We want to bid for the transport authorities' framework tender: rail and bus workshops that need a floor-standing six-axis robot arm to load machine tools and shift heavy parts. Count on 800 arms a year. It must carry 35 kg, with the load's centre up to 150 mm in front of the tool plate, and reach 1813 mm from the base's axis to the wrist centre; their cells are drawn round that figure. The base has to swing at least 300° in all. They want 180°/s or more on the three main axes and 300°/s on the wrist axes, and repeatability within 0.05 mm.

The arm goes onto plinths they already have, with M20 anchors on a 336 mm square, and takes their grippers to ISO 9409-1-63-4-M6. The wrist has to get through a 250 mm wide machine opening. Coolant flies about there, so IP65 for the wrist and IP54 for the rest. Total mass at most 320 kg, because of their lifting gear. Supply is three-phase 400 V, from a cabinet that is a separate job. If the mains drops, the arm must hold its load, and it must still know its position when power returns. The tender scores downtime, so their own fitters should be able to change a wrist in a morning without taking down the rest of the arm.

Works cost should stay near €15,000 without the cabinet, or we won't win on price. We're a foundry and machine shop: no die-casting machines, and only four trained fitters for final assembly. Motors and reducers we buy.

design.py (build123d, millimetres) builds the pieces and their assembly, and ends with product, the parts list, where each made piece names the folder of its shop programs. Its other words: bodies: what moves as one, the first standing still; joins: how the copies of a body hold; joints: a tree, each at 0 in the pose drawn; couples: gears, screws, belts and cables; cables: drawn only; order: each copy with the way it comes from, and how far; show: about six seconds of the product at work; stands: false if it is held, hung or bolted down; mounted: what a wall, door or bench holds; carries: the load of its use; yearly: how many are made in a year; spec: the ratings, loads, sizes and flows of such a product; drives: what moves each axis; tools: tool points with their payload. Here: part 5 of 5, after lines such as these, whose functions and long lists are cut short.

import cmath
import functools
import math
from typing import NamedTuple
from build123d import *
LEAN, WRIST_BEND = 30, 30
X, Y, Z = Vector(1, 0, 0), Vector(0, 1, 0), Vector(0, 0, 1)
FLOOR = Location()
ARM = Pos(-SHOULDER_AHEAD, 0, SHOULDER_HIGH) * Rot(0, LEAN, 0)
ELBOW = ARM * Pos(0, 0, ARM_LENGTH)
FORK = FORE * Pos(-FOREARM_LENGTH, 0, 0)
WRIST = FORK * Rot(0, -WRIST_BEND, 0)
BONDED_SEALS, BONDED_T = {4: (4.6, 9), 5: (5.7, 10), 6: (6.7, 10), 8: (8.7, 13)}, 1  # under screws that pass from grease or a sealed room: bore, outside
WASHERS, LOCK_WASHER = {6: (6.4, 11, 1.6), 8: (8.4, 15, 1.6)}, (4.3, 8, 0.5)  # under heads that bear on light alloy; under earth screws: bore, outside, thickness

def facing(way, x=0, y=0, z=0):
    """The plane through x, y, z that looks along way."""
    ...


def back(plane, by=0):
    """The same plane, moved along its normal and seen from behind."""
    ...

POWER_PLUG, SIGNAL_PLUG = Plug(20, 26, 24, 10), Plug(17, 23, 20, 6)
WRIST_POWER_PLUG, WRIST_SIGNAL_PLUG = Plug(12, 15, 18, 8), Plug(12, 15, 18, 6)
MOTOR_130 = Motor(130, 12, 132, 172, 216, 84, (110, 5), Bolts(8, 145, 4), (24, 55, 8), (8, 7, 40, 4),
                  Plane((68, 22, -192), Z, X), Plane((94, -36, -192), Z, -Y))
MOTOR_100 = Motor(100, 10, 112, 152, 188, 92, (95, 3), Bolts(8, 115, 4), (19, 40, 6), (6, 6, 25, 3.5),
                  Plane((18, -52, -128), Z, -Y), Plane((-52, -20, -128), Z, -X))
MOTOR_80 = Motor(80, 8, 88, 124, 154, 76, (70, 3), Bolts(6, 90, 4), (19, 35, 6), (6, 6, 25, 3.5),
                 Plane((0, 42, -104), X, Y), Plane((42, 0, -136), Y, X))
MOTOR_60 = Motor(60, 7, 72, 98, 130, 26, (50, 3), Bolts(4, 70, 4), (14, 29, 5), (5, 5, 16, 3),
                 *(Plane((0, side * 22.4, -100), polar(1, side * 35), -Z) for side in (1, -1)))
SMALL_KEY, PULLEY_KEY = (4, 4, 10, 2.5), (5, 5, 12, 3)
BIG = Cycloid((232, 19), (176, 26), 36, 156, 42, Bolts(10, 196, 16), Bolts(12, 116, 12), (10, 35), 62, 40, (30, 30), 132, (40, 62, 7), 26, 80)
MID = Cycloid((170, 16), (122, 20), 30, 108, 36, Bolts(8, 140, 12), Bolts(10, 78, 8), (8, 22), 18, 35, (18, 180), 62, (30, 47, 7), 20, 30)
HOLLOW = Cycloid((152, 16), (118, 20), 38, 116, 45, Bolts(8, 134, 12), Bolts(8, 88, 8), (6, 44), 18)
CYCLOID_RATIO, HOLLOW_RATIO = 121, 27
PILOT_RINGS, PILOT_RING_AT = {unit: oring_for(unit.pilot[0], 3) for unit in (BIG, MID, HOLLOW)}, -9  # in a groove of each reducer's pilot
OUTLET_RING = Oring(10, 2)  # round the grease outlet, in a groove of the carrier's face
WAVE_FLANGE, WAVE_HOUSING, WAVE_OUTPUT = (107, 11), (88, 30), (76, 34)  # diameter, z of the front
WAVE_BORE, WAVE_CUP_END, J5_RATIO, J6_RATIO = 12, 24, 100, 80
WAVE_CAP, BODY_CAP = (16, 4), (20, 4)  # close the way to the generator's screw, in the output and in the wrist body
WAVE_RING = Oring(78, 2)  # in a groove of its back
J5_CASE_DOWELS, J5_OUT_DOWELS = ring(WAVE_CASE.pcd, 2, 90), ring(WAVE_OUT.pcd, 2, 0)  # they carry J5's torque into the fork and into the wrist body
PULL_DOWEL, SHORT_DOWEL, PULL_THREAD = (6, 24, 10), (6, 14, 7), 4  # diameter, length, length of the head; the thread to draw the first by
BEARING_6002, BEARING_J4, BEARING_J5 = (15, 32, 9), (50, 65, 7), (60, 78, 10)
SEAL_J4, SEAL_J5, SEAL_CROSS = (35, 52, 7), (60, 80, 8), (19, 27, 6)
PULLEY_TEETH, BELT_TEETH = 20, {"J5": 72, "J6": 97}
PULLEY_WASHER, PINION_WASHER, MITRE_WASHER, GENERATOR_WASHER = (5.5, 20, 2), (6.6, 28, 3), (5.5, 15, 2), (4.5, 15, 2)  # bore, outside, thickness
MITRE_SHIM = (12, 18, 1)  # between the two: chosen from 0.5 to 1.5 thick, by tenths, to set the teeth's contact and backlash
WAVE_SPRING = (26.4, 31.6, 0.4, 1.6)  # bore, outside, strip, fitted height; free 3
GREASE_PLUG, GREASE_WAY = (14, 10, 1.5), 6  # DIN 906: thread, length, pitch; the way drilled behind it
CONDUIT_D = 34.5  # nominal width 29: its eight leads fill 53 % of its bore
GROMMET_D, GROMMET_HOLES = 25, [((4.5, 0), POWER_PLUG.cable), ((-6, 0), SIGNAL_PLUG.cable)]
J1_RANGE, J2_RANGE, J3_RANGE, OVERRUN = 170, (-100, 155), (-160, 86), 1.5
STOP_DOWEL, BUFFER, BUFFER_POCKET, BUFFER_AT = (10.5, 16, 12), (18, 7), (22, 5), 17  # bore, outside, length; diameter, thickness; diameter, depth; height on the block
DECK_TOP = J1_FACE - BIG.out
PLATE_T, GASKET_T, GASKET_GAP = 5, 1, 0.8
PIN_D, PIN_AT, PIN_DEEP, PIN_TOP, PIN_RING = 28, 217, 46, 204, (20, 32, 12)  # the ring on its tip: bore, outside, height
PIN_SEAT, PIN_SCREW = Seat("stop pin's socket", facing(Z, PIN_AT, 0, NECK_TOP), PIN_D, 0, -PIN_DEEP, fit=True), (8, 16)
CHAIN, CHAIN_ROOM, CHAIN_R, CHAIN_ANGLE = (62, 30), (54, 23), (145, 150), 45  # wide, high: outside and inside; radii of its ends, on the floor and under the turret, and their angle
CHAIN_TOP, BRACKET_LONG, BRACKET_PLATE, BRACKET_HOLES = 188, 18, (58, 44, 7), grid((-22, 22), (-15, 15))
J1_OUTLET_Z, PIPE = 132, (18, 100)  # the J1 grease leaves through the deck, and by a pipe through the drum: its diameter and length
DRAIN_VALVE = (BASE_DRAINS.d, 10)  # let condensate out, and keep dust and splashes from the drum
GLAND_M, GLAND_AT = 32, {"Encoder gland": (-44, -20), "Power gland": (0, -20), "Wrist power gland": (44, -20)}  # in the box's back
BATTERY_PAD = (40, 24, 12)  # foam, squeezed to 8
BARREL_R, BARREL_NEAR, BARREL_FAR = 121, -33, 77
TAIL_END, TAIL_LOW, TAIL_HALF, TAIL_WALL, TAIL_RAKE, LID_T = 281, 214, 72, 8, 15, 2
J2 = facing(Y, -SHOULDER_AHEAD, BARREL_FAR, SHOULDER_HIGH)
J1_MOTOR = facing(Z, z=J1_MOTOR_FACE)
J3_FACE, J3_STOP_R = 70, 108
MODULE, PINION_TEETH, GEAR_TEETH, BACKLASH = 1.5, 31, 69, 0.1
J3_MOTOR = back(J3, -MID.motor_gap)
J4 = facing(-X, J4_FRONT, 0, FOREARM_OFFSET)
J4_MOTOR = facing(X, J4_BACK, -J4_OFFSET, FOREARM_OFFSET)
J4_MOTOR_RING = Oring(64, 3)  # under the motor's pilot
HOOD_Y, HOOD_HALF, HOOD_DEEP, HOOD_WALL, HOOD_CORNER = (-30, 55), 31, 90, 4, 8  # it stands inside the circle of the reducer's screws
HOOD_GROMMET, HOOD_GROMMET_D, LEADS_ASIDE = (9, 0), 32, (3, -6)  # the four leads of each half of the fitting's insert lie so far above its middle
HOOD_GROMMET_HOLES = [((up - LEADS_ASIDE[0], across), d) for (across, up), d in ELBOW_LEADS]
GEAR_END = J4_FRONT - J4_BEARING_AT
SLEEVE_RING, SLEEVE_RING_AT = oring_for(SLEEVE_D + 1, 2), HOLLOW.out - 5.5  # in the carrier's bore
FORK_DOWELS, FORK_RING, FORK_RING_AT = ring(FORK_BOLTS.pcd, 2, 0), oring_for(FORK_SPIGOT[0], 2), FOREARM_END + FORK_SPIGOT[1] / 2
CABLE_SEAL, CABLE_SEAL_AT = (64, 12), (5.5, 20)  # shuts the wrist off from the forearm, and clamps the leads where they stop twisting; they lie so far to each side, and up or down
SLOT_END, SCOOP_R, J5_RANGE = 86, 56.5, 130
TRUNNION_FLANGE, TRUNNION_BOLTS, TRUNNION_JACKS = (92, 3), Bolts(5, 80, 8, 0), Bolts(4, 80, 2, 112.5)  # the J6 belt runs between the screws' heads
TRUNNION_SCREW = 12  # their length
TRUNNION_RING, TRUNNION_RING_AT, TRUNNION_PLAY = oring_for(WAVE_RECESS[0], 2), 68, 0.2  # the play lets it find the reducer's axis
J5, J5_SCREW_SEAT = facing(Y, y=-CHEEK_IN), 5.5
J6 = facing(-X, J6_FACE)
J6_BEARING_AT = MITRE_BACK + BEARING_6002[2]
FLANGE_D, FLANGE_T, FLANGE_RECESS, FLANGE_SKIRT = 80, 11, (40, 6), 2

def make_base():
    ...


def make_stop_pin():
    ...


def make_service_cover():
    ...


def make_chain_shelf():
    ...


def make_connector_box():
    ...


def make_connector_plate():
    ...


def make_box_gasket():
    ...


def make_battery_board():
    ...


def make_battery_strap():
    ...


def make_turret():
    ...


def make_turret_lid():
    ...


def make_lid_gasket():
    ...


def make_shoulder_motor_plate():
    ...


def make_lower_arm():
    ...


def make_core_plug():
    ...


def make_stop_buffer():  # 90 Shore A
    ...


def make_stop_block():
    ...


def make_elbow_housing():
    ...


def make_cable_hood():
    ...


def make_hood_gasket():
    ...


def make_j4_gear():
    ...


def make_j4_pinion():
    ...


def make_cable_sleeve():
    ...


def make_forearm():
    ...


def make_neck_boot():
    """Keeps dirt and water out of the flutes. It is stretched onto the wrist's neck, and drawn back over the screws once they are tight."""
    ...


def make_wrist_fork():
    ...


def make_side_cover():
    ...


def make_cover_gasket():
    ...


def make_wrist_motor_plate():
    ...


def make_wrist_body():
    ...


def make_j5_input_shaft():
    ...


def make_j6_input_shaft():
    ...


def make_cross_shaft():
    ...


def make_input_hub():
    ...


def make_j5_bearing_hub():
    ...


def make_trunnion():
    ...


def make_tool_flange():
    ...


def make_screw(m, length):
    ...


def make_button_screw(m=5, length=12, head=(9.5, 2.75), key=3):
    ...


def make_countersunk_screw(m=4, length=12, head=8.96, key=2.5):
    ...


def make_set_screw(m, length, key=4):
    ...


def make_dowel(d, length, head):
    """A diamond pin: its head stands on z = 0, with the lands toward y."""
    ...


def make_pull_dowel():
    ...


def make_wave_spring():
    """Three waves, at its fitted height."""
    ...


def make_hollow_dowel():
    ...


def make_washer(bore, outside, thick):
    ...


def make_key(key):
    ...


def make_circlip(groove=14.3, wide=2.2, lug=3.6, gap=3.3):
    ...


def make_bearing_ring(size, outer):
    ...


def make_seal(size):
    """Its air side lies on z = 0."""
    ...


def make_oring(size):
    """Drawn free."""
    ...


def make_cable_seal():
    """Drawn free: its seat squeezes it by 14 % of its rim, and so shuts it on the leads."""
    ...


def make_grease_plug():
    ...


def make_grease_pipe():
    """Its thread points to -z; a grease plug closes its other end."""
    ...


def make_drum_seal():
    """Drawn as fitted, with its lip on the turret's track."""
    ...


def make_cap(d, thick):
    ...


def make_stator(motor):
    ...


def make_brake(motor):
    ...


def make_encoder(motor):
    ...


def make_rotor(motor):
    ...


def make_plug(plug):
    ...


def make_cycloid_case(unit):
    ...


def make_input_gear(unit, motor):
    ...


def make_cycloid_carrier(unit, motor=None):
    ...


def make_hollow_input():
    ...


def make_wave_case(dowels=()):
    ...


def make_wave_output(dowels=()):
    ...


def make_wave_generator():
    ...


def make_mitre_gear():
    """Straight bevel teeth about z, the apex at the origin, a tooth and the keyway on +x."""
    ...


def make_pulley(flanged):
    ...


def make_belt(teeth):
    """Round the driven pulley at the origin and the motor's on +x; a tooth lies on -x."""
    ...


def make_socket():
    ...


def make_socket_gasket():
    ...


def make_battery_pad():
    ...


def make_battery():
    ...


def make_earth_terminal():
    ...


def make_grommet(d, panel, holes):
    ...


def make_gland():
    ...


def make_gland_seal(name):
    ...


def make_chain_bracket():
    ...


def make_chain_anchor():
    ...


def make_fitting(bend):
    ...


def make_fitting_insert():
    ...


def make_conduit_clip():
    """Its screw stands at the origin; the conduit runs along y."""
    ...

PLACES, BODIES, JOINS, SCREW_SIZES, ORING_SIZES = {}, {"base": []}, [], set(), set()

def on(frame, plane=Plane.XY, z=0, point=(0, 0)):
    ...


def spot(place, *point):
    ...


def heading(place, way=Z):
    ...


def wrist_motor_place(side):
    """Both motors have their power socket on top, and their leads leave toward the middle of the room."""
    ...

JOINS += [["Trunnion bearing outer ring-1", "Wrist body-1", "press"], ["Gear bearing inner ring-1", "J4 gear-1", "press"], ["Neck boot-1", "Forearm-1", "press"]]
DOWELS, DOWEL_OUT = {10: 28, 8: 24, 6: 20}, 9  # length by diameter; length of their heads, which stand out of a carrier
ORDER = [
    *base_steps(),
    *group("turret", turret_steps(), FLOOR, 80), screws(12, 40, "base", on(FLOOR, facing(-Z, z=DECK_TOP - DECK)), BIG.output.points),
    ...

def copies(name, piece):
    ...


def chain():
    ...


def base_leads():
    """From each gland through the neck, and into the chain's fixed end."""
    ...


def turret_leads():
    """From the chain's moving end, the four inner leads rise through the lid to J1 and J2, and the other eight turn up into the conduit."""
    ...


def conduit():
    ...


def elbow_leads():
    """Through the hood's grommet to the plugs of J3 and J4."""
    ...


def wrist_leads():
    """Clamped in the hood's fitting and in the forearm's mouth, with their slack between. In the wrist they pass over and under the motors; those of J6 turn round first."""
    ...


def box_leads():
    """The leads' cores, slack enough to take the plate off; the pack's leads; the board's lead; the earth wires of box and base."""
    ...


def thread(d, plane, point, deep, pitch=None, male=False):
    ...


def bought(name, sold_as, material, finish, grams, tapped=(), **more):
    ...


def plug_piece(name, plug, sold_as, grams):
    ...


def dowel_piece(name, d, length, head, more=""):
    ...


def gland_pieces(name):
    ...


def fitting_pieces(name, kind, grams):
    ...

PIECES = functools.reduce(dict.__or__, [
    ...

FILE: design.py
    *(bought(f"Bonded seal M{m}", f"bonded seal M{m}, {bore} x {outside} x {BONDED_T}, steel ring with a nitrile lip", "steel", "zinc steel", round(0.004 * outside ** 2, 1)) for m, (bore, outside) in BONDED_SEALS.items()),
    bought("Drum seal", "face seal ring of nitrile lip profile, 372 x 388 x 11.5 free, vulcanised endless", "rubber", "black rubber", 69),
    bought("Drain valve", "push-in duckbill drain valve {} x {}, nbr".format(*DRAIN_VALVE), "rubber", "black rubber", 0.6),
    bought("Cable seal", f"split sealing insert for a {CABLE_SEAL[0]} mm bore, two {WRIST_POWER_PLUG.cable} mm and two {WRIST_SIGNAL_PLUG.cable} mm cables, with strain relief, nbr, IP65", "rubber", "black rubber", 48),
    bought("Grease plug", "screw plug M14 x 1.5, hexagon socket, with thread sealant", "mild steel S235", "blackened steel", 10, [thread(GREASE_PLUG[0], Plane.XY, (0, 0), GREASE_PLUG[1], GREASE_PLUG[2], True)]),
    bought("Harness socket", "heavy-duty connector, size 16B, keyed, with locking levers, modular insert: 8 poles of 40 A and 20 of 16 A, or 42 signal poles, 500 V, IP65", "aluminium", "#8a8a8c paint", 260),
    bought("Socket gasket", "flange gasket for a size 16B housing, nbr, 1 thick", "rubber", "black rubber", 2.5),
    bought("Battery pad", "self-adhesive foam pad {} x {} x {}".format(*BATTERY_PAD), "foam", "black rubber", 1),
    bought("Battery pack", "encoder battery pack, two ER14505 cells, 3.6 V 4.8 Ah, with lead and keyed plug", "plastic", "blue plastic", 40),
    bought("Earth terminal", "ring terminal M4, 4 mm2, bare", "copper", "tin", 1.2),
    plug_piece("Power plug", POWER_PLUG, "3 phases, earth and brake, 630 V 30 A", 70), plug_piece("Encoder plug", SIGNAL_PLUG, "9 poles, 60 V 3 A", 45),
    plug_piece("Wrist power plug", WRIST_POWER_PLUG, "M12, 3 phases, earth and brake, 630 V 8 A", 16), plug_piece("Wrist encoder plug", WRIST_SIGNAL_PLUG, "M12, 8 poles, 30 V 2 A", 16),
    *(bought(f"Grommet {panel}", f"split rubber grommet for a {d} mm hole, {count} cables, {panel} mm panel", "rubber", "black rubber", d // 5) for panel, d, count in ((LID_T, GROMMET_D, "two"), (HOOD_WALL, HOOD_GROMMET_D, "four"))),
    *(gland_pieces(name) for name in GLAND_AT), bought("Gland gasket", f"flat gasket for an M{GLAND_M} gland, nbr, {GASKET_T} thick", "rubber", "black rubber", 0.3),
    *(bought(name, "{} end bracket for a rotary cable chain {} x {}, {} x {} inside, with a strain-relief clamp for twelve leads".format(kind, *CHAIN, *CHAIN_ROOM), "PA6", "black plastic", grams, tapped)
      for name, kind, grams, tapped in (("Chain anchor", "side-fixed", 32, ()), ("Chain bracket", "brass-bushed", 50, [thread(4, Plane.XY, p, BRACKET_PLATE[2]) for p in BRACKET_HOLES]))),
    bought("Pin ring", "polyurethane buffer ring {} x {} x {}, 90 Shore A".format(*PIN_RING), "rubber", "black rubber", 7), {"Set screw": {"bought": "ISO4026 M{}x{}".format(*PIN_SCREW), "finish": "zinc steel"}},
    bought("Grease pipe", f"grease extension pipe M14 x 1.5, male and female, {PIPE[1]} long, with thread sealant", "mild steel S235", "zinc steel", 170,
           [thread(GREASE_PLUG[0], Plane.XY, (0, 0), *GREASE_PLUG[1:], True), thread(GREASE_PLUG[0], facing(Z, z=PIPE[1]), (0, 0), GREASE_PLUG[1] + 3, GREASE_PLUG[2])]),
    {"Shelf screw": {"bought": "ISO10642 M4x12", "finish": "zinc steel"}},
    {"Trunnion screw with thread lock": {"bought": f"ISO4762 M{TRUNNION_BOLTS.m}x{TRUNNION_SCREW}", "finish": "zinc steel"}},
    fitting_pieces("Conduit fitting", "straight", 150), fitting_pieces("Conduit elbow", "45 degree", 210),
    bought("Conduit clip", f"P-clip {CONDUIT_D} mm, band 20 wide, rubber-lined steel, M8", "steel", "black rubber", 36),
    *(bought("Key {}x{}x{}".format(*size), "parallel key DIN6885 A {} x {} x {}, steel C45".format(*size), "steel C45", "bright steel", round(0.0074 * math.prod(size[:3]), 1)) for size in (MOTOR_130.key, MOTOR_100.key, MOTOR_60.key, PULLEY_KEY, SMALL_KEY)),
    *(dowel_piece(f"Dowel {d}", d, length, DOWEL_OUT) for d, length in DOWELS.items()), dowel_piece("Short dowel", *SHORT_DOWEL), dowel_piece("Pull dowel", *PULL_DOWEL, f", with an M{PULL_THREAD} thread to draw it"),
    bought("Mitre shim", "shim ring {} x {} x {}, steel, DIN 988, from a set of 0.5 to 1.5".format(*MITRE_SHIM), "steel", "bright steel", 1.1),
    bought("Wave spring", "wave spring washer for a 32 mm bearing, {1} x {0} x {2}, free height 3, 50 N at {3}".format(*WAVE_SPRING), "spring steel", "bright steel", 0.74, flexible=True),
    bought("Hollow dowel", "hollow dowel {} x {} x {}, hardened, ground to m6".format(*STOP_DOWEL), "hardened steel", "ground steel", 10),
    bought("Circlip", "shaft circlip DIN 471 15 x 1, groove 14.3 x 1.1", "spring steel", "blackened spring steel", 0.7),
    *(bought(name, "shaft end washer {} x {} x {}, steel".format(*size), "steel", "zinc steel", round(0.0058 * size[1] ** 2 * size[2], 1)) for name, size in (("Pulley washer", PULLEY_WASHER), ("Pinion washer", PINION_WASHER), ("Mitre washer", MITRE_WASHER), ("Generator washer", GENERATOR_WASHER))),
    *(bought(f"Washer M{m}", "hardened washer ISO 7092, {} x {} x {}, 300 HV".format(*size), "hardened steel", "zinc steel", round(0.0066 * size[1] ** 2, 1)) for m, size in WASHERS.items()),
    bought("Lock washer", "toothed lock washer DIN 6797, {} x {} x {}".format(*LOCK_WASHER), "spring steel", "zinc steel", 0.1),
    # On light alloy a screw is tightened to what its seat bears: 5.5 kN for M4 and 8 kN for M5 on their bonded seals, 10 kN for M6 on its washer
    # Cap screws are class 12.9 in iron and steel links and 10.9 in or on light alloy, all set with thread locker, which is not listed as a join
    *({name: {"bought": "ISO7380 M5x12", "finish": "zinc steel"}} for name in ("Lid screw", "Pulley screw")), *({f"Screw M{m}x{length}": {"bought": f"ISO4762 M{m}x{length}", "finish": "zinc steel" if m < 6 or length in (16, 20, 35) else "blackened steel"}} for m, length in sorted(SCREW_SIZES))])


def hinge(name, fixed, moves, place, way=Z, span=None):
    return {"name": name, "type": "hinge", "on": fixed, "moves": moves, "at": spot(place), "axis": heading(place, way), **({"range": span} if span else {})}


def drive(joint, size, number, rated, peak, speed, **more):
    return {"joint": joint, "by": [f"Motor {size.frame} stator-{number}", f"Motor {size.frame} rotor-{number}"], "rated": rated, "peak": peak, "speed": speed, "brake": True, **more}


def geared(follows, driver, ratio, *between, **more):
    return {"follows": follows, "drive": driver, "ratio": ratio, "between": list(between), **more}


if __name__ == "__main__":
    assembly = Compound(children=[
        *copies("Base", make_base()),  # Base
        *copies("Connector box", make_connector_box()),  # Connector box
        *copies("Box gasket", make_box_gasket()),  # Box gasket
        *copies("Connector plate", make_connector_plate()),  # Connector plate
        *copies("Battery board", make_battery_board()),  # Battery board
        *copies("Battery strap", make_battery_strap()),  # Battery strap
        *copies("Chain shelf", make_chain_shelf()),  # Chain shelf
        *copies("Service cover", make_service_cover()),  # Service cover
        *copies("Stop pin", make_stop_pin()),  # Stop pin
        *copies("Turret", make_turret()),  # Turret
        *copies("Turret lid", make_turret_lid()),  # Turret lid
        *copies("Lid gasket", make_lid_gasket()),  # Lid gasket
        *copies("Shoulder motor plate", make_shoulder_motor_plate()),  # Shoulder motor plate
        *copies("Lower arm", make_lower_arm()),  # Lower arm
        *copies("Core plug", make_core_plug()),  # Core plug
        *copies("Stop block", make_stop_block()),  # Stop block
        *copies("Stop buffer", make_stop_buffer()),  # Stop buffer
        *copies("Elbow housing", make_elbow_housing()),  # Elbow housing
        *copies("Cable hood", make_cable_hood()),  # Cable hood
        *copies("Hood gasket", make_hood_gasket()),  # Hood gasket
        *copies("J4 gear", make_j4_gear()),  # J4 gear
        *copies("J4 pinion", make_j4_pinion()),  # J4 pinion
        *copies("Cable sleeve", make_cable_sleeve()),  # Cable sleeve
        *copies("Forearm", make_forearm()),  # Forearm
        *copies("Neck boot", make_neck_boot()),  # Neck boot
        *copies("Wrist fork", make_wrist_fork()),  # Wrist fork
        *copies("Side cover", make_side_cover()),  # Side cover
        *copies("Cover gasket", make_cover_gasket()),  # Cover gasket
        *copies("Wrist motor plate", make_wrist_motor_plate()),  # Wrist motor plate
        *copies("Wrist body", make_wrist_body()),  # Wrist body
        *copies("Input hub", make_input_hub()),  # Input hub
        *copies("J5 bearing hub", make_j5_bearing_hub()),  # J5 bearing hub
        *copies("Trunnion", make_trunnion()),  # Trunnion
        *copies("J5 input shaft", make_j5_input_shaft()),  # J5 input shaft
        *copies("J6 input shaft", make_j6_input_shaft()),  # J6 input shaft
        *copies("Cross shaft", make_cross_shaft()),  # Cross shaft
        *copies("Tool flange", make_tool_flange()),  # Tool flange
        *copies("Motor 130 stator", make_stator(MOTOR_130)),  # Motor 130 stator
        *copies("Motor 130 brake", make_brake(MOTOR_130)),  # Motor 130 brake
        *copies("Motor 130 encoder", make_encoder(MOTOR_130)),  # Motor 130 encoder
        *copies("Motor 130 rotor", make_rotor(MOTOR_130)),  # Motor 130 rotor
        *copies("Motor 100 stator", make_stator(MOTOR_100)),  # Motor 100 stator
        *copies("Motor 100 brake", make_brake(MOTOR_100)),  # Motor 100 brake
        *copies("Motor 100 encoder", make_encoder(MOTOR_100)),  # Motor 100 encoder
        *copies("Motor 100 rotor", make_rotor(MOTOR_100)),  # Motor 100 rotor
        *copies("Motor 80 stator", make_stator(MOTOR_80)),  # Motor 80 stator
        *copies("Motor 80 brake", make_brake(MOTOR_80)),  # Motor 80 brake
        *copies("Motor 80 encoder", make_encoder(MOTOR_80)),  # Motor 80 encoder
        *copies("Motor 80 rotor", make_rotor(MOTOR_80)),  # Motor 80 rotor
        *copies("Motor 60 stator", make_stator(MOTOR_60)),  # Motor 60 stator
        *copies("Motor 60 brake", make_brake(MOTOR_60)),  # Motor 60 brake
        *copies("Motor 60 encoder", make_encoder(MOTOR_60)),  # Motor 60 encoder
        *copies("Motor 60 rotor", make_rotor(MOTOR_60)),  # Motor 60 rotor
        *copies("Main reducer case", make_cycloid_case(BIG)),  # Main reducer case
        *copies("Main reducer carrier", make_cycloid_carrier(BIG, MOTOR_130)),  # Main reducer carrier
        *copies("Main reducer input gear", make_input_gear(BIG, MOTOR_130)),  # Main reducer input gear
        *copies("Elbow reducer case", make_cycloid_case(MID)),  # Elbow reducer case
        *copies("Elbow reducer carrier", make_cycloid_carrier(MID, MOTOR_100)),  # Elbow reducer carrier
        *copies("Elbow reducer input gear", make_input_gear(MID, MOTOR_100)),  # Elbow reducer input gear
        *copies("Hollow reducer case", make_cycloid_case(HOLLOW)),  # Hollow reducer case
        *copies("Hollow reducer carrier", make_cycloid_carrier(HOLLOW)),  # Hollow reducer carrier
        *copies("Hollow reducer input", make_hollow_input()),  # Hollow reducer input
        *copies("Wave reducer case", make_wave_case(J5_CASE_DOWELS)),  # Wave reducer case
        *copies("Wave reducer output", make_wave_output(J5_OUT_DOWELS)),  # Wave reducer output
        *copies("Wave generator", make_wave_generator()),  # Wave generator
        *copies("Flange reducer case", make_wave_case()),  # Flange reducer case
        *copies("Flange reducer output", make_wave_output()),  # Flange reducer output
        *copies("Flange reducer generator", make_wave_generator()),  # Flange reducer generator
        *copies("Mitre gear", make_mitre_gear()),  # Mitre gear
        *copies("Pulley 20", make_pulley(True)),  # Pulley 20
        *copies("Driven pulley", make_pulley(False)),  # Driven pulley
        *copies("J5 belt", make_belt(BELT_TEETH["J5"])),  # J5 belt
        *copies("J6 belt", make_belt(BELT_TEETH["J6"])),  # J6 belt
        *copies("Bearing 6002 outer ring", make_bearing_ring(BEARING_6002, True)),  # Bearing 6002 outer ring
        *copies("Bearing 6002 inner ring", make_bearing_ring(BEARING_6002, False)),  # Bearing 6002 inner ring
        *copies("Gear bearing outer ring", make_bearing_ring(BEARING_J4, True)),  # Gear bearing outer ring
        *copies("Gear bearing inner ring", make_bearing_ring(BEARING_J4, False)),  # Gear bearing inner ring
        *copies("Trunnion bearing outer ring", make_bearing_ring(BEARING_J5, True)),  # Trunnion bearing outer ring
        *copies("Trunnion bearing inner ring", make_bearing_ring(BEARING_J5, False)),  # Trunnion bearing inner ring
        *copies("Shaft seal 40x62", make_seal(BIG.seal)),  # Shaft seal 40x62
        *copies("Shaft seal 30x47", make_seal(MID.seal)),  # Shaft seal 30x47
        *copies("Shaft seal 35x52", make_seal(SEAL_J4)),  # Shaft seal 35x52
        *copies("Shaft seal 60x80", make_seal(SEAL_J5)),  # Shaft seal 60x80
        *copies("Shaft seal 19x27", make_seal(SEAL_CROSS)),  # Shaft seal 19x27
        *copies("End cap 16", make_cap(*WAVE_CAP)),  # End cap 16
        *copies("End cap 20", make_cap(*BODY_CAP)),  # End cap 20
        *copies("Drum seal", make_drum_seal()),  # Drum seal
        *copies("Drain valve", make_cap(*DRAIN_VALVE)),  # Drain valve
        *copies("O-ring 171x3", make_oring(PILOT_RINGS[BIG])),  # O-ring 171x3
        *copies("O-ring 117x3", make_oring(PILOT_RINGS[MID])),  # O-ring 117x3
        *copies("O-ring 113x3", make_oring(PILOT_RINGS[HOLLOW])),  # O-ring 113x3
        *copies("O-ring 64x3", make_oring(J4_MOTOR_RING)),  # O-ring 64x3
        *copies("O-ring 33x2", make_oring(SLEEVE_RING)),  # O-ring 33x2
        *copies("O-ring 79x2", make_oring(FORK_RING)),  # O-ring 79x2
        *copies("O-ring 64x2", make_oring(TRUNNION_RING)),  # O-ring 64x2
        *copies("O-ring 78x2", make_oring(WAVE_RING)),  # O-ring 78x2
        *copies("O-ring 10x2", make_oring(OUTLET_RING)),  # O-ring 10x2
        *copies("Bonded seal M4", make_washer(*BONDED_SEALS[4], BONDED_T)),  # Bonded seal M4
        *copies("Bonded seal M5", make_washer(*BONDED_SEALS[5], BONDED_T)),  # Bonded seal M5
        *copies("Bonded seal M6", make_washer(*BONDED_SEALS[6], BONDED_T)),  # Bonded seal M6
        *copies("Bonded seal M8", make_washer(*BONDED_SEALS[8], BONDED_T)),  # Bonded seal M8
        *copies("Grease plug", make_grease_plug()),  # Grease plug
        *copies("Grease pipe", make_grease_pipe()),  # Grease pipe
        *copies("Cable seal", make_cable_seal()),  # Cable seal
        *copies("Harness socket", make_socket()),  # Harness socket
        *copies("Socket gasket", make_socket_gasket()),  # Socket gasket
        *copies("Battery pad", make_battery_pad()),  # Battery pad
        *copies("Battery pack", make_battery()),  # Battery pack
        *copies("Earth terminal", make_earth_terminal()),  # Earth terminal
        *copies("Power plug", make_plug(POWER_PLUG)),  # Power plug
        *copies("Encoder plug", make_plug(SIGNAL_PLUG)),  # Encoder plug
        *copies("Wrist power plug", make_plug(WRIST_POWER_PLUG)),  # Wrist power plug
        *copies("Wrist encoder plug", make_plug(WRIST_SIGNAL_PLUG)),  # Wrist encoder plug
        *copies("Grommet 2", make_grommet(GROMMET_D, LID_T, GROMMET_HOLES)),  # Grommet 2
        *copies("Grommet 4", make_grommet(HOOD_GROMMET_D, HOOD_WALL, HOOD_GROMMET_HOLES)),  # Grommet 4
        *copies("Power gland", make_gland()),  # Power gland
        *copies("Wrist power gland", make_gland()),  # Wrist power gland
        *copies("Encoder gland", make_gland()),  # Encoder gland
        *copies("Power gland seal", make_gland_seal("Power gland")),  # Power gland seal
        *copies("Wrist power gland seal", make_gland_seal("Wrist power gland")),  # Wrist power gland seal
        *copies("Encoder gland seal", make_gland_seal("Encoder gland")),  # Encoder gland seal
        *copies("Gland gasket", make_washer(GLAND_M, GLAND_M + 5, GASKET_T)),  # Gland gasket
        *copies("Chain bracket", make_chain_bracket()),  # Chain bracket
        *copies("Chain anchor", make_chain_anchor()),  # Chain anchor
        *copies("Pin ring", make_washer(*PIN_RING)),  # Pin ring
        *copies("Conduit fitting", make_fitting(0)),  # Conduit fitting
        *copies("Conduit elbow", make_fitting(45)),  # Conduit elbow
        *copies("Conduit fitting insert", make_fitting_insert()),  # Conduit fitting insert
        *copies("Conduit elbow insert", make_fitting_insert()),  # Conduit elbow insert
        *copies("Conduit clip", make_conduit_clip()),  # Conduit clip
        *copies("Key 8x7x40", make_key(MOTOR_130.key)),  # Key 8x7x40
        *copies("Key 6x6x25", make_key(MOTOR_100.key)),  # Key 6x6x25
        *copies("Key 5x5x16", make_key(MOTOR_60.key)),  # Key 5x5x16
        *copies("Key 5x5x12", make_key(PULLEY_KEY)),  # Key 5x5x12
        *copies("Key 4x4x10", make_key(SMALL_KEY)),  # Key 4x4x10

        *copies("Dowel 10", make_dowel(10, DOWELS[10], DOWEL_OUT)),  # Dowel 10
        *copies("Dowel 8", make_dowel(8, DOWELS[8], DOWEL_OUT)),  # Dowel 8
        *copies("Dowel 6", make_dowel(6, DOWELS[6], DOWEL_OUT)),  # Dowel 6
        *copies("Short dowel", make_dowel(*SHORT_DOWEL)),  # Short dowel
        *copies("Pull dowel", make_pull_dowel()),  # Pull dowel
        *copies("Mitre shim", make_washer(*MITRE_SHIM)),  # Mitre shim
        *copies("Wave spring", make_wave_spring()),  # Wave spring
        *copies("Hollow dowel", make_hollow_dowel()),  # Hollow dowel
        *copies("Circlip", make_circlip()),  # Circlip
        *copies("Pulley washer", make_washer(*PULLEY_WASHER)),  # Pulley washer
        *copies("Pinion washer", make_washer(*PINION_WASHER)),  # Pinion washer
        *copies("Mitre washer", make_washer(*MITRE_WASHER)),  # Mitre washer
        *copies("Generator washer", make_washer(*GENERATOR_WASHER)),  # Generator washer
        *copies("Washer M6", make_washer(*WASHERS[6])),  # Washer M6
        *copies("Washer M8", make_washer(*WASHERS[8])),  # Washer M8
        *copies("Lock washer", make_washer(*LOCK_WASHER)),  # Lock washer
        *copies("Pulley screw", make_button_screw()),  # Pulley screw
        *copies("Lid screw", make_button_screw()),  # Lid screw
        *copies("Shelf screw", make_countersunk_screw()),  # Shelf screw
        *copies("Trunnion screw with thread lock", make_screw(TRUNNION_BOLTS.m, TRUNNION_SCREW)),  # Trunnion screw with thread lock
        *copies("Set screw", make_set_screw(*PIN_SCREW)),  # Set screw
        *copies("Screw M3x6", make_screw(3, 6)),  # Screw M3x6
        *copies("Screw M4x8", make_screw(4, 8)),  # Screw M4x8
        *copies("Screw M4x10", make_screw(4, 10)),  # Screw M4x10
        *copies("Screw M4x12", make_screw(4, 12)),  # Screw M4x12
        *copies("Screw M4x20", make_screw(4, 20)),  # Screw M4x20
        *copies("Screw M4x30", make_screw(4, 30)),  # Screw M4x30
        *copies("Screw M4x45", make_screw(4, 45)),  # Screw M4x45
        *copies("Screw M5x12", make_screw(5, 12)),  # Screw M5x12
        *copies("Screw M5x16", make_screw(5, 16)),  # Screw M5x16
        *copies("Screw M5x100", make_screw(5, 100)),  # Screw M5x100
        *copies("Screw M6x16", make_screw(6, 16)),  # Screw M6x16
        *copies("Screw M6x20", make_screw(6, 20)),  # Screw M6x20
        *copies("Screw M6x30", make_screw(6, 30)),  # Screw M6x30
        *copies("Screw M6x40", make_screw(6, 40)),  # Screw M6x40
        *copies("Screw M8x16", make_screw(8, 16)),  # Screw M8x16
        *copies("Screw M8x20", make_screw(8, 20)),  # Screw M8x20
        *copies("Screw M8x25", make_screw(8, 25)),  # Screw M8x25
        *copies("Screw M8x35", make_screw(8, 35)),  # Screw M8x35
        *copies("Screw M8x50", make_screw(8, 50)),  # Screw M8x50
        *copies("Screw M8x80", make_screw(8, 80)),  # Screw M8x80
        *copies("Screw M8x110", make_screw(8, 110)),  # Screw M8x110
        *copies("Screw M10x35", make_screw(10, 35)),  # Screw M10x35
        *copies("Screw M10x40", make_screw(10, 40)),  # Screw M10x40
        *copies("Screw M10x45", make_screw(10, 45)),  # Screw M10x45
        *copies("Screw M12x40", make_screw(12, 40)),  # Screw M12x40
    ])

product = {
    "name": "Six-axis industrial robot arm, 35 kg, 1813 mm",
    "yearly": 800,
    "pieces": PIECES,
    "bodies": BODIES,
    "joins": JOINS,
    "joints": [
        hinge("J1", "base", "turret", Pos(0, 0, DECK_TOP), Z, [-J1_RANGE, J1_RANGE]),
        hinge("J2", "turret", "lower arm", ARM * Pos(0, BARREL_FAR, 0), -Y, [end + LEAN for end in J2_RANGE]),
        hinge("J3", "lower arm", "elbow", ELBOW * Pos(0, J3_FACE, 0), -Y, list(J3_RANGE)),  # beyond 82, with J4 turned, the wrist would meet the shoulder: the controller bars that corner
        hinge("J4", "elbow", "forearm", on(ELBOW, J4), Z, [-200, 200]),
        hinge("J5", "forearm", "wrist", FORK, -Y, [-J5_RANGE - WRIST_BEND, J5_RANGE - WRIST_BEND]),
        hinge("J6", "wrist", "flange", on(WRIST, J6, WAVE_HOUSING[1]), Z, [-360, 360]),
        hinge("J1 rotor", "turret", "J1 rotor", on(FLOOR, J1_MOTOR)),
        hinge("J2 rotor", "turret", "J2 rotor", on(FLOOR, J2, -BIG.motor_gap), -Z),
        hinge("J3 rotor", "elbow", "J3 rotor", on(ELBOW, J3_MOTOR)),
        hinge("J4 gear", "elbow", "J4 gear", on(ELBOW, J4, GEAR_END)),
        hinge("J4 rotor", "elbow", "J4 rotor", on(ELBOW, back(J4_MOTOR))),
        hinge("J5 input", "forearm", "J5 input", on(FORK, J5), -Z),
        hinge("J5 rotor", "forearm", "J5 rotor", wrist_motor_place(-1)),
        hinge("J6 input", "wrist", "J6 input", on(WRIST, J6)),
        hinge("cross shaft", "wrist", "cross shaft", FORK * Pos(0, J6_BEARING_AT, 0), Y),  # runs in the forearm's trunnion; its turn is counted from the wrist, as the mitre gears see it
        hinge("J6 rotor", "forearm", "J6 rotor", wrist_motor_place(1))],
    "couples": [
        geared("J1 rotor", "J1", -CYCLOID_RATIO, "Main reducer input gear-1", "Main reducer carrier-1", unit=True),
        geared("J2 rotor", "J2", CYCLOID_RATIO, "Main reducer input gear-2", "Main reducer carrier-2", unit=True),
        geared("J3 rotor", "J3", -CYCLOID_RATIO, "Elbow reducer input gear-1", "Elbow reducer carrier-1", unit=True),
        geared("J4 gear", "J4", HOLLOW_RATIO, "Hollow reducer input-1", "Hollow reducer carrier-1", unit=True),
        geared("J4 rotor", "J4 gear", -GEAR_TEETH / PINION_TEETH, "J4 pinion-1", "J4 gear-1"),
        geared("J5 input", "J5", -J5_RATIO, "Wave generator-1", "Wave reducer output-1", unit=True),
        {"follows": "J5 rotor", "drive": "J5 input", "between": ["Pulley 20-1", "Driven pulley-1"], "belt": "J5 belt-1"},
        geared("J6 input", "J6", -J6_RATIO, "Flange reducer generator-1", "Flange reducer output-1", unit=True),
        geared("cross shaft", "J6 input", -1, "Mitre gear-1", "Mitre gear-2"),
        {"follows": "J6 rotor", "drive": "cross shaft", "between": ["Pulley 20-2", "Driven pulley-2"], "belt": "J6 belt-1"}],  # this motor also turns with J5, to keep the flange still
    "drives": [
        drive("J1", MOTOR_130, 1, 1400, 3060, 206), drive("J2", MOTOR_130, 2, 1400, 3060, 206), drive("J3", MOTOR_100, 1, 580, 1450, 238),
        drive("J4", MOTOR_80, 1, 118, 295, 480), drive("J5", MOTOR_60, 1, 110, 178, 330), drive("J6", MOTOR_60, 2, 70, 127, 407, **{"with": "J5"})],
    "tools": [{"on": "Tool flange-1", "at": spot(on(WRIST, J6, WAVE_OUTPUT[1] + FLANGE_T)), "payload_kg": 35}],
    # The cabinet, which is left out, holds the six drives, the brake outputs and the two-channel stop circuit that cuts them.
    # Rails: motors, 3 x 400 V from their drives (peaks: J1 and J2 26 A, J3 15 A, J4 8 A, J5 and J6 5 A); brakes, 24 V 4 A; encoders, 5 V 1.2 A,
    # and 3.6 V from the battery pack through the battery board and its 100 mA fuse, to keep their counts. The cabinet's breakers guard the rest.
    # Earth comes in by the power socket, to screws of their own in the connector box and in the base, and by each power lead to its motor's frame and so to its link.
    # Each axis has a power lead (phases, earth, brake: 10 mm for J1 to J3, 8 for J4 to J6) and an encoder lead (6 mm). Each of the twelve has its own screen and sheath,
    # is earthed at the base's socket and at its motor's plug, and runs in one length between them: through the chain, then to J1 and J2, or through the conduit to the
    # hood, and from there to J3 and J4, or through the J4 sleeve to J5 and J6. Glands, brackets, fittings and the forearm's seal clamp them where a flexing length ends.
    # All are robot cable for bends of 7.5 diameters in a chain and a twist of 360 degrees a metre; J4's 200 degrees come on a free, coiled length of 650, or 310 a metre.
    "cables": [chain(), *base_leads(), *turret_leads(), conduit(), *elbow_leads(), *wrist_leads(), *box_leads()],
    "order": ORDER,
    "show": [
        {"move": {"J1": -60, "J2": 65, "J3": 10, "J5": 15}, "seconds": 1.3},
        {"move": {"J2": 85, "J3": 5, "J5": 0, "J6": 90}, "seconds": 0.8},
        {"move": {"J2": 50, "J3": -5, "J5": 40}, "seconds": 0.8},
        {"move": {"J1": 115, "J4": 90, "J5": -90, "J6": -180}, "seconds": 1.6},
        {"move": {"J2": 75, "J3": -35, "J4": -110, "J5": 30}, "seconds": 1.2},
        {"move": {"J1": 0, "J2": 0, "J3": 0, "J4": 0, "J5": 0, "J6": 0}, "seconds": 1.4}],
    "stands": False,
    "mounted": ["Base-1"],
    "carries": [{"on": ["Tool flange-1"], "newtons": 343}],
    "spec": {"grams": 277000, "volts": 400, "ip": 54, "mates": [["Tool flange-1", "PCD 63"], ["Base-1", "holes 336"]]},  # IP54 is the body's; the wrist is IP65
}
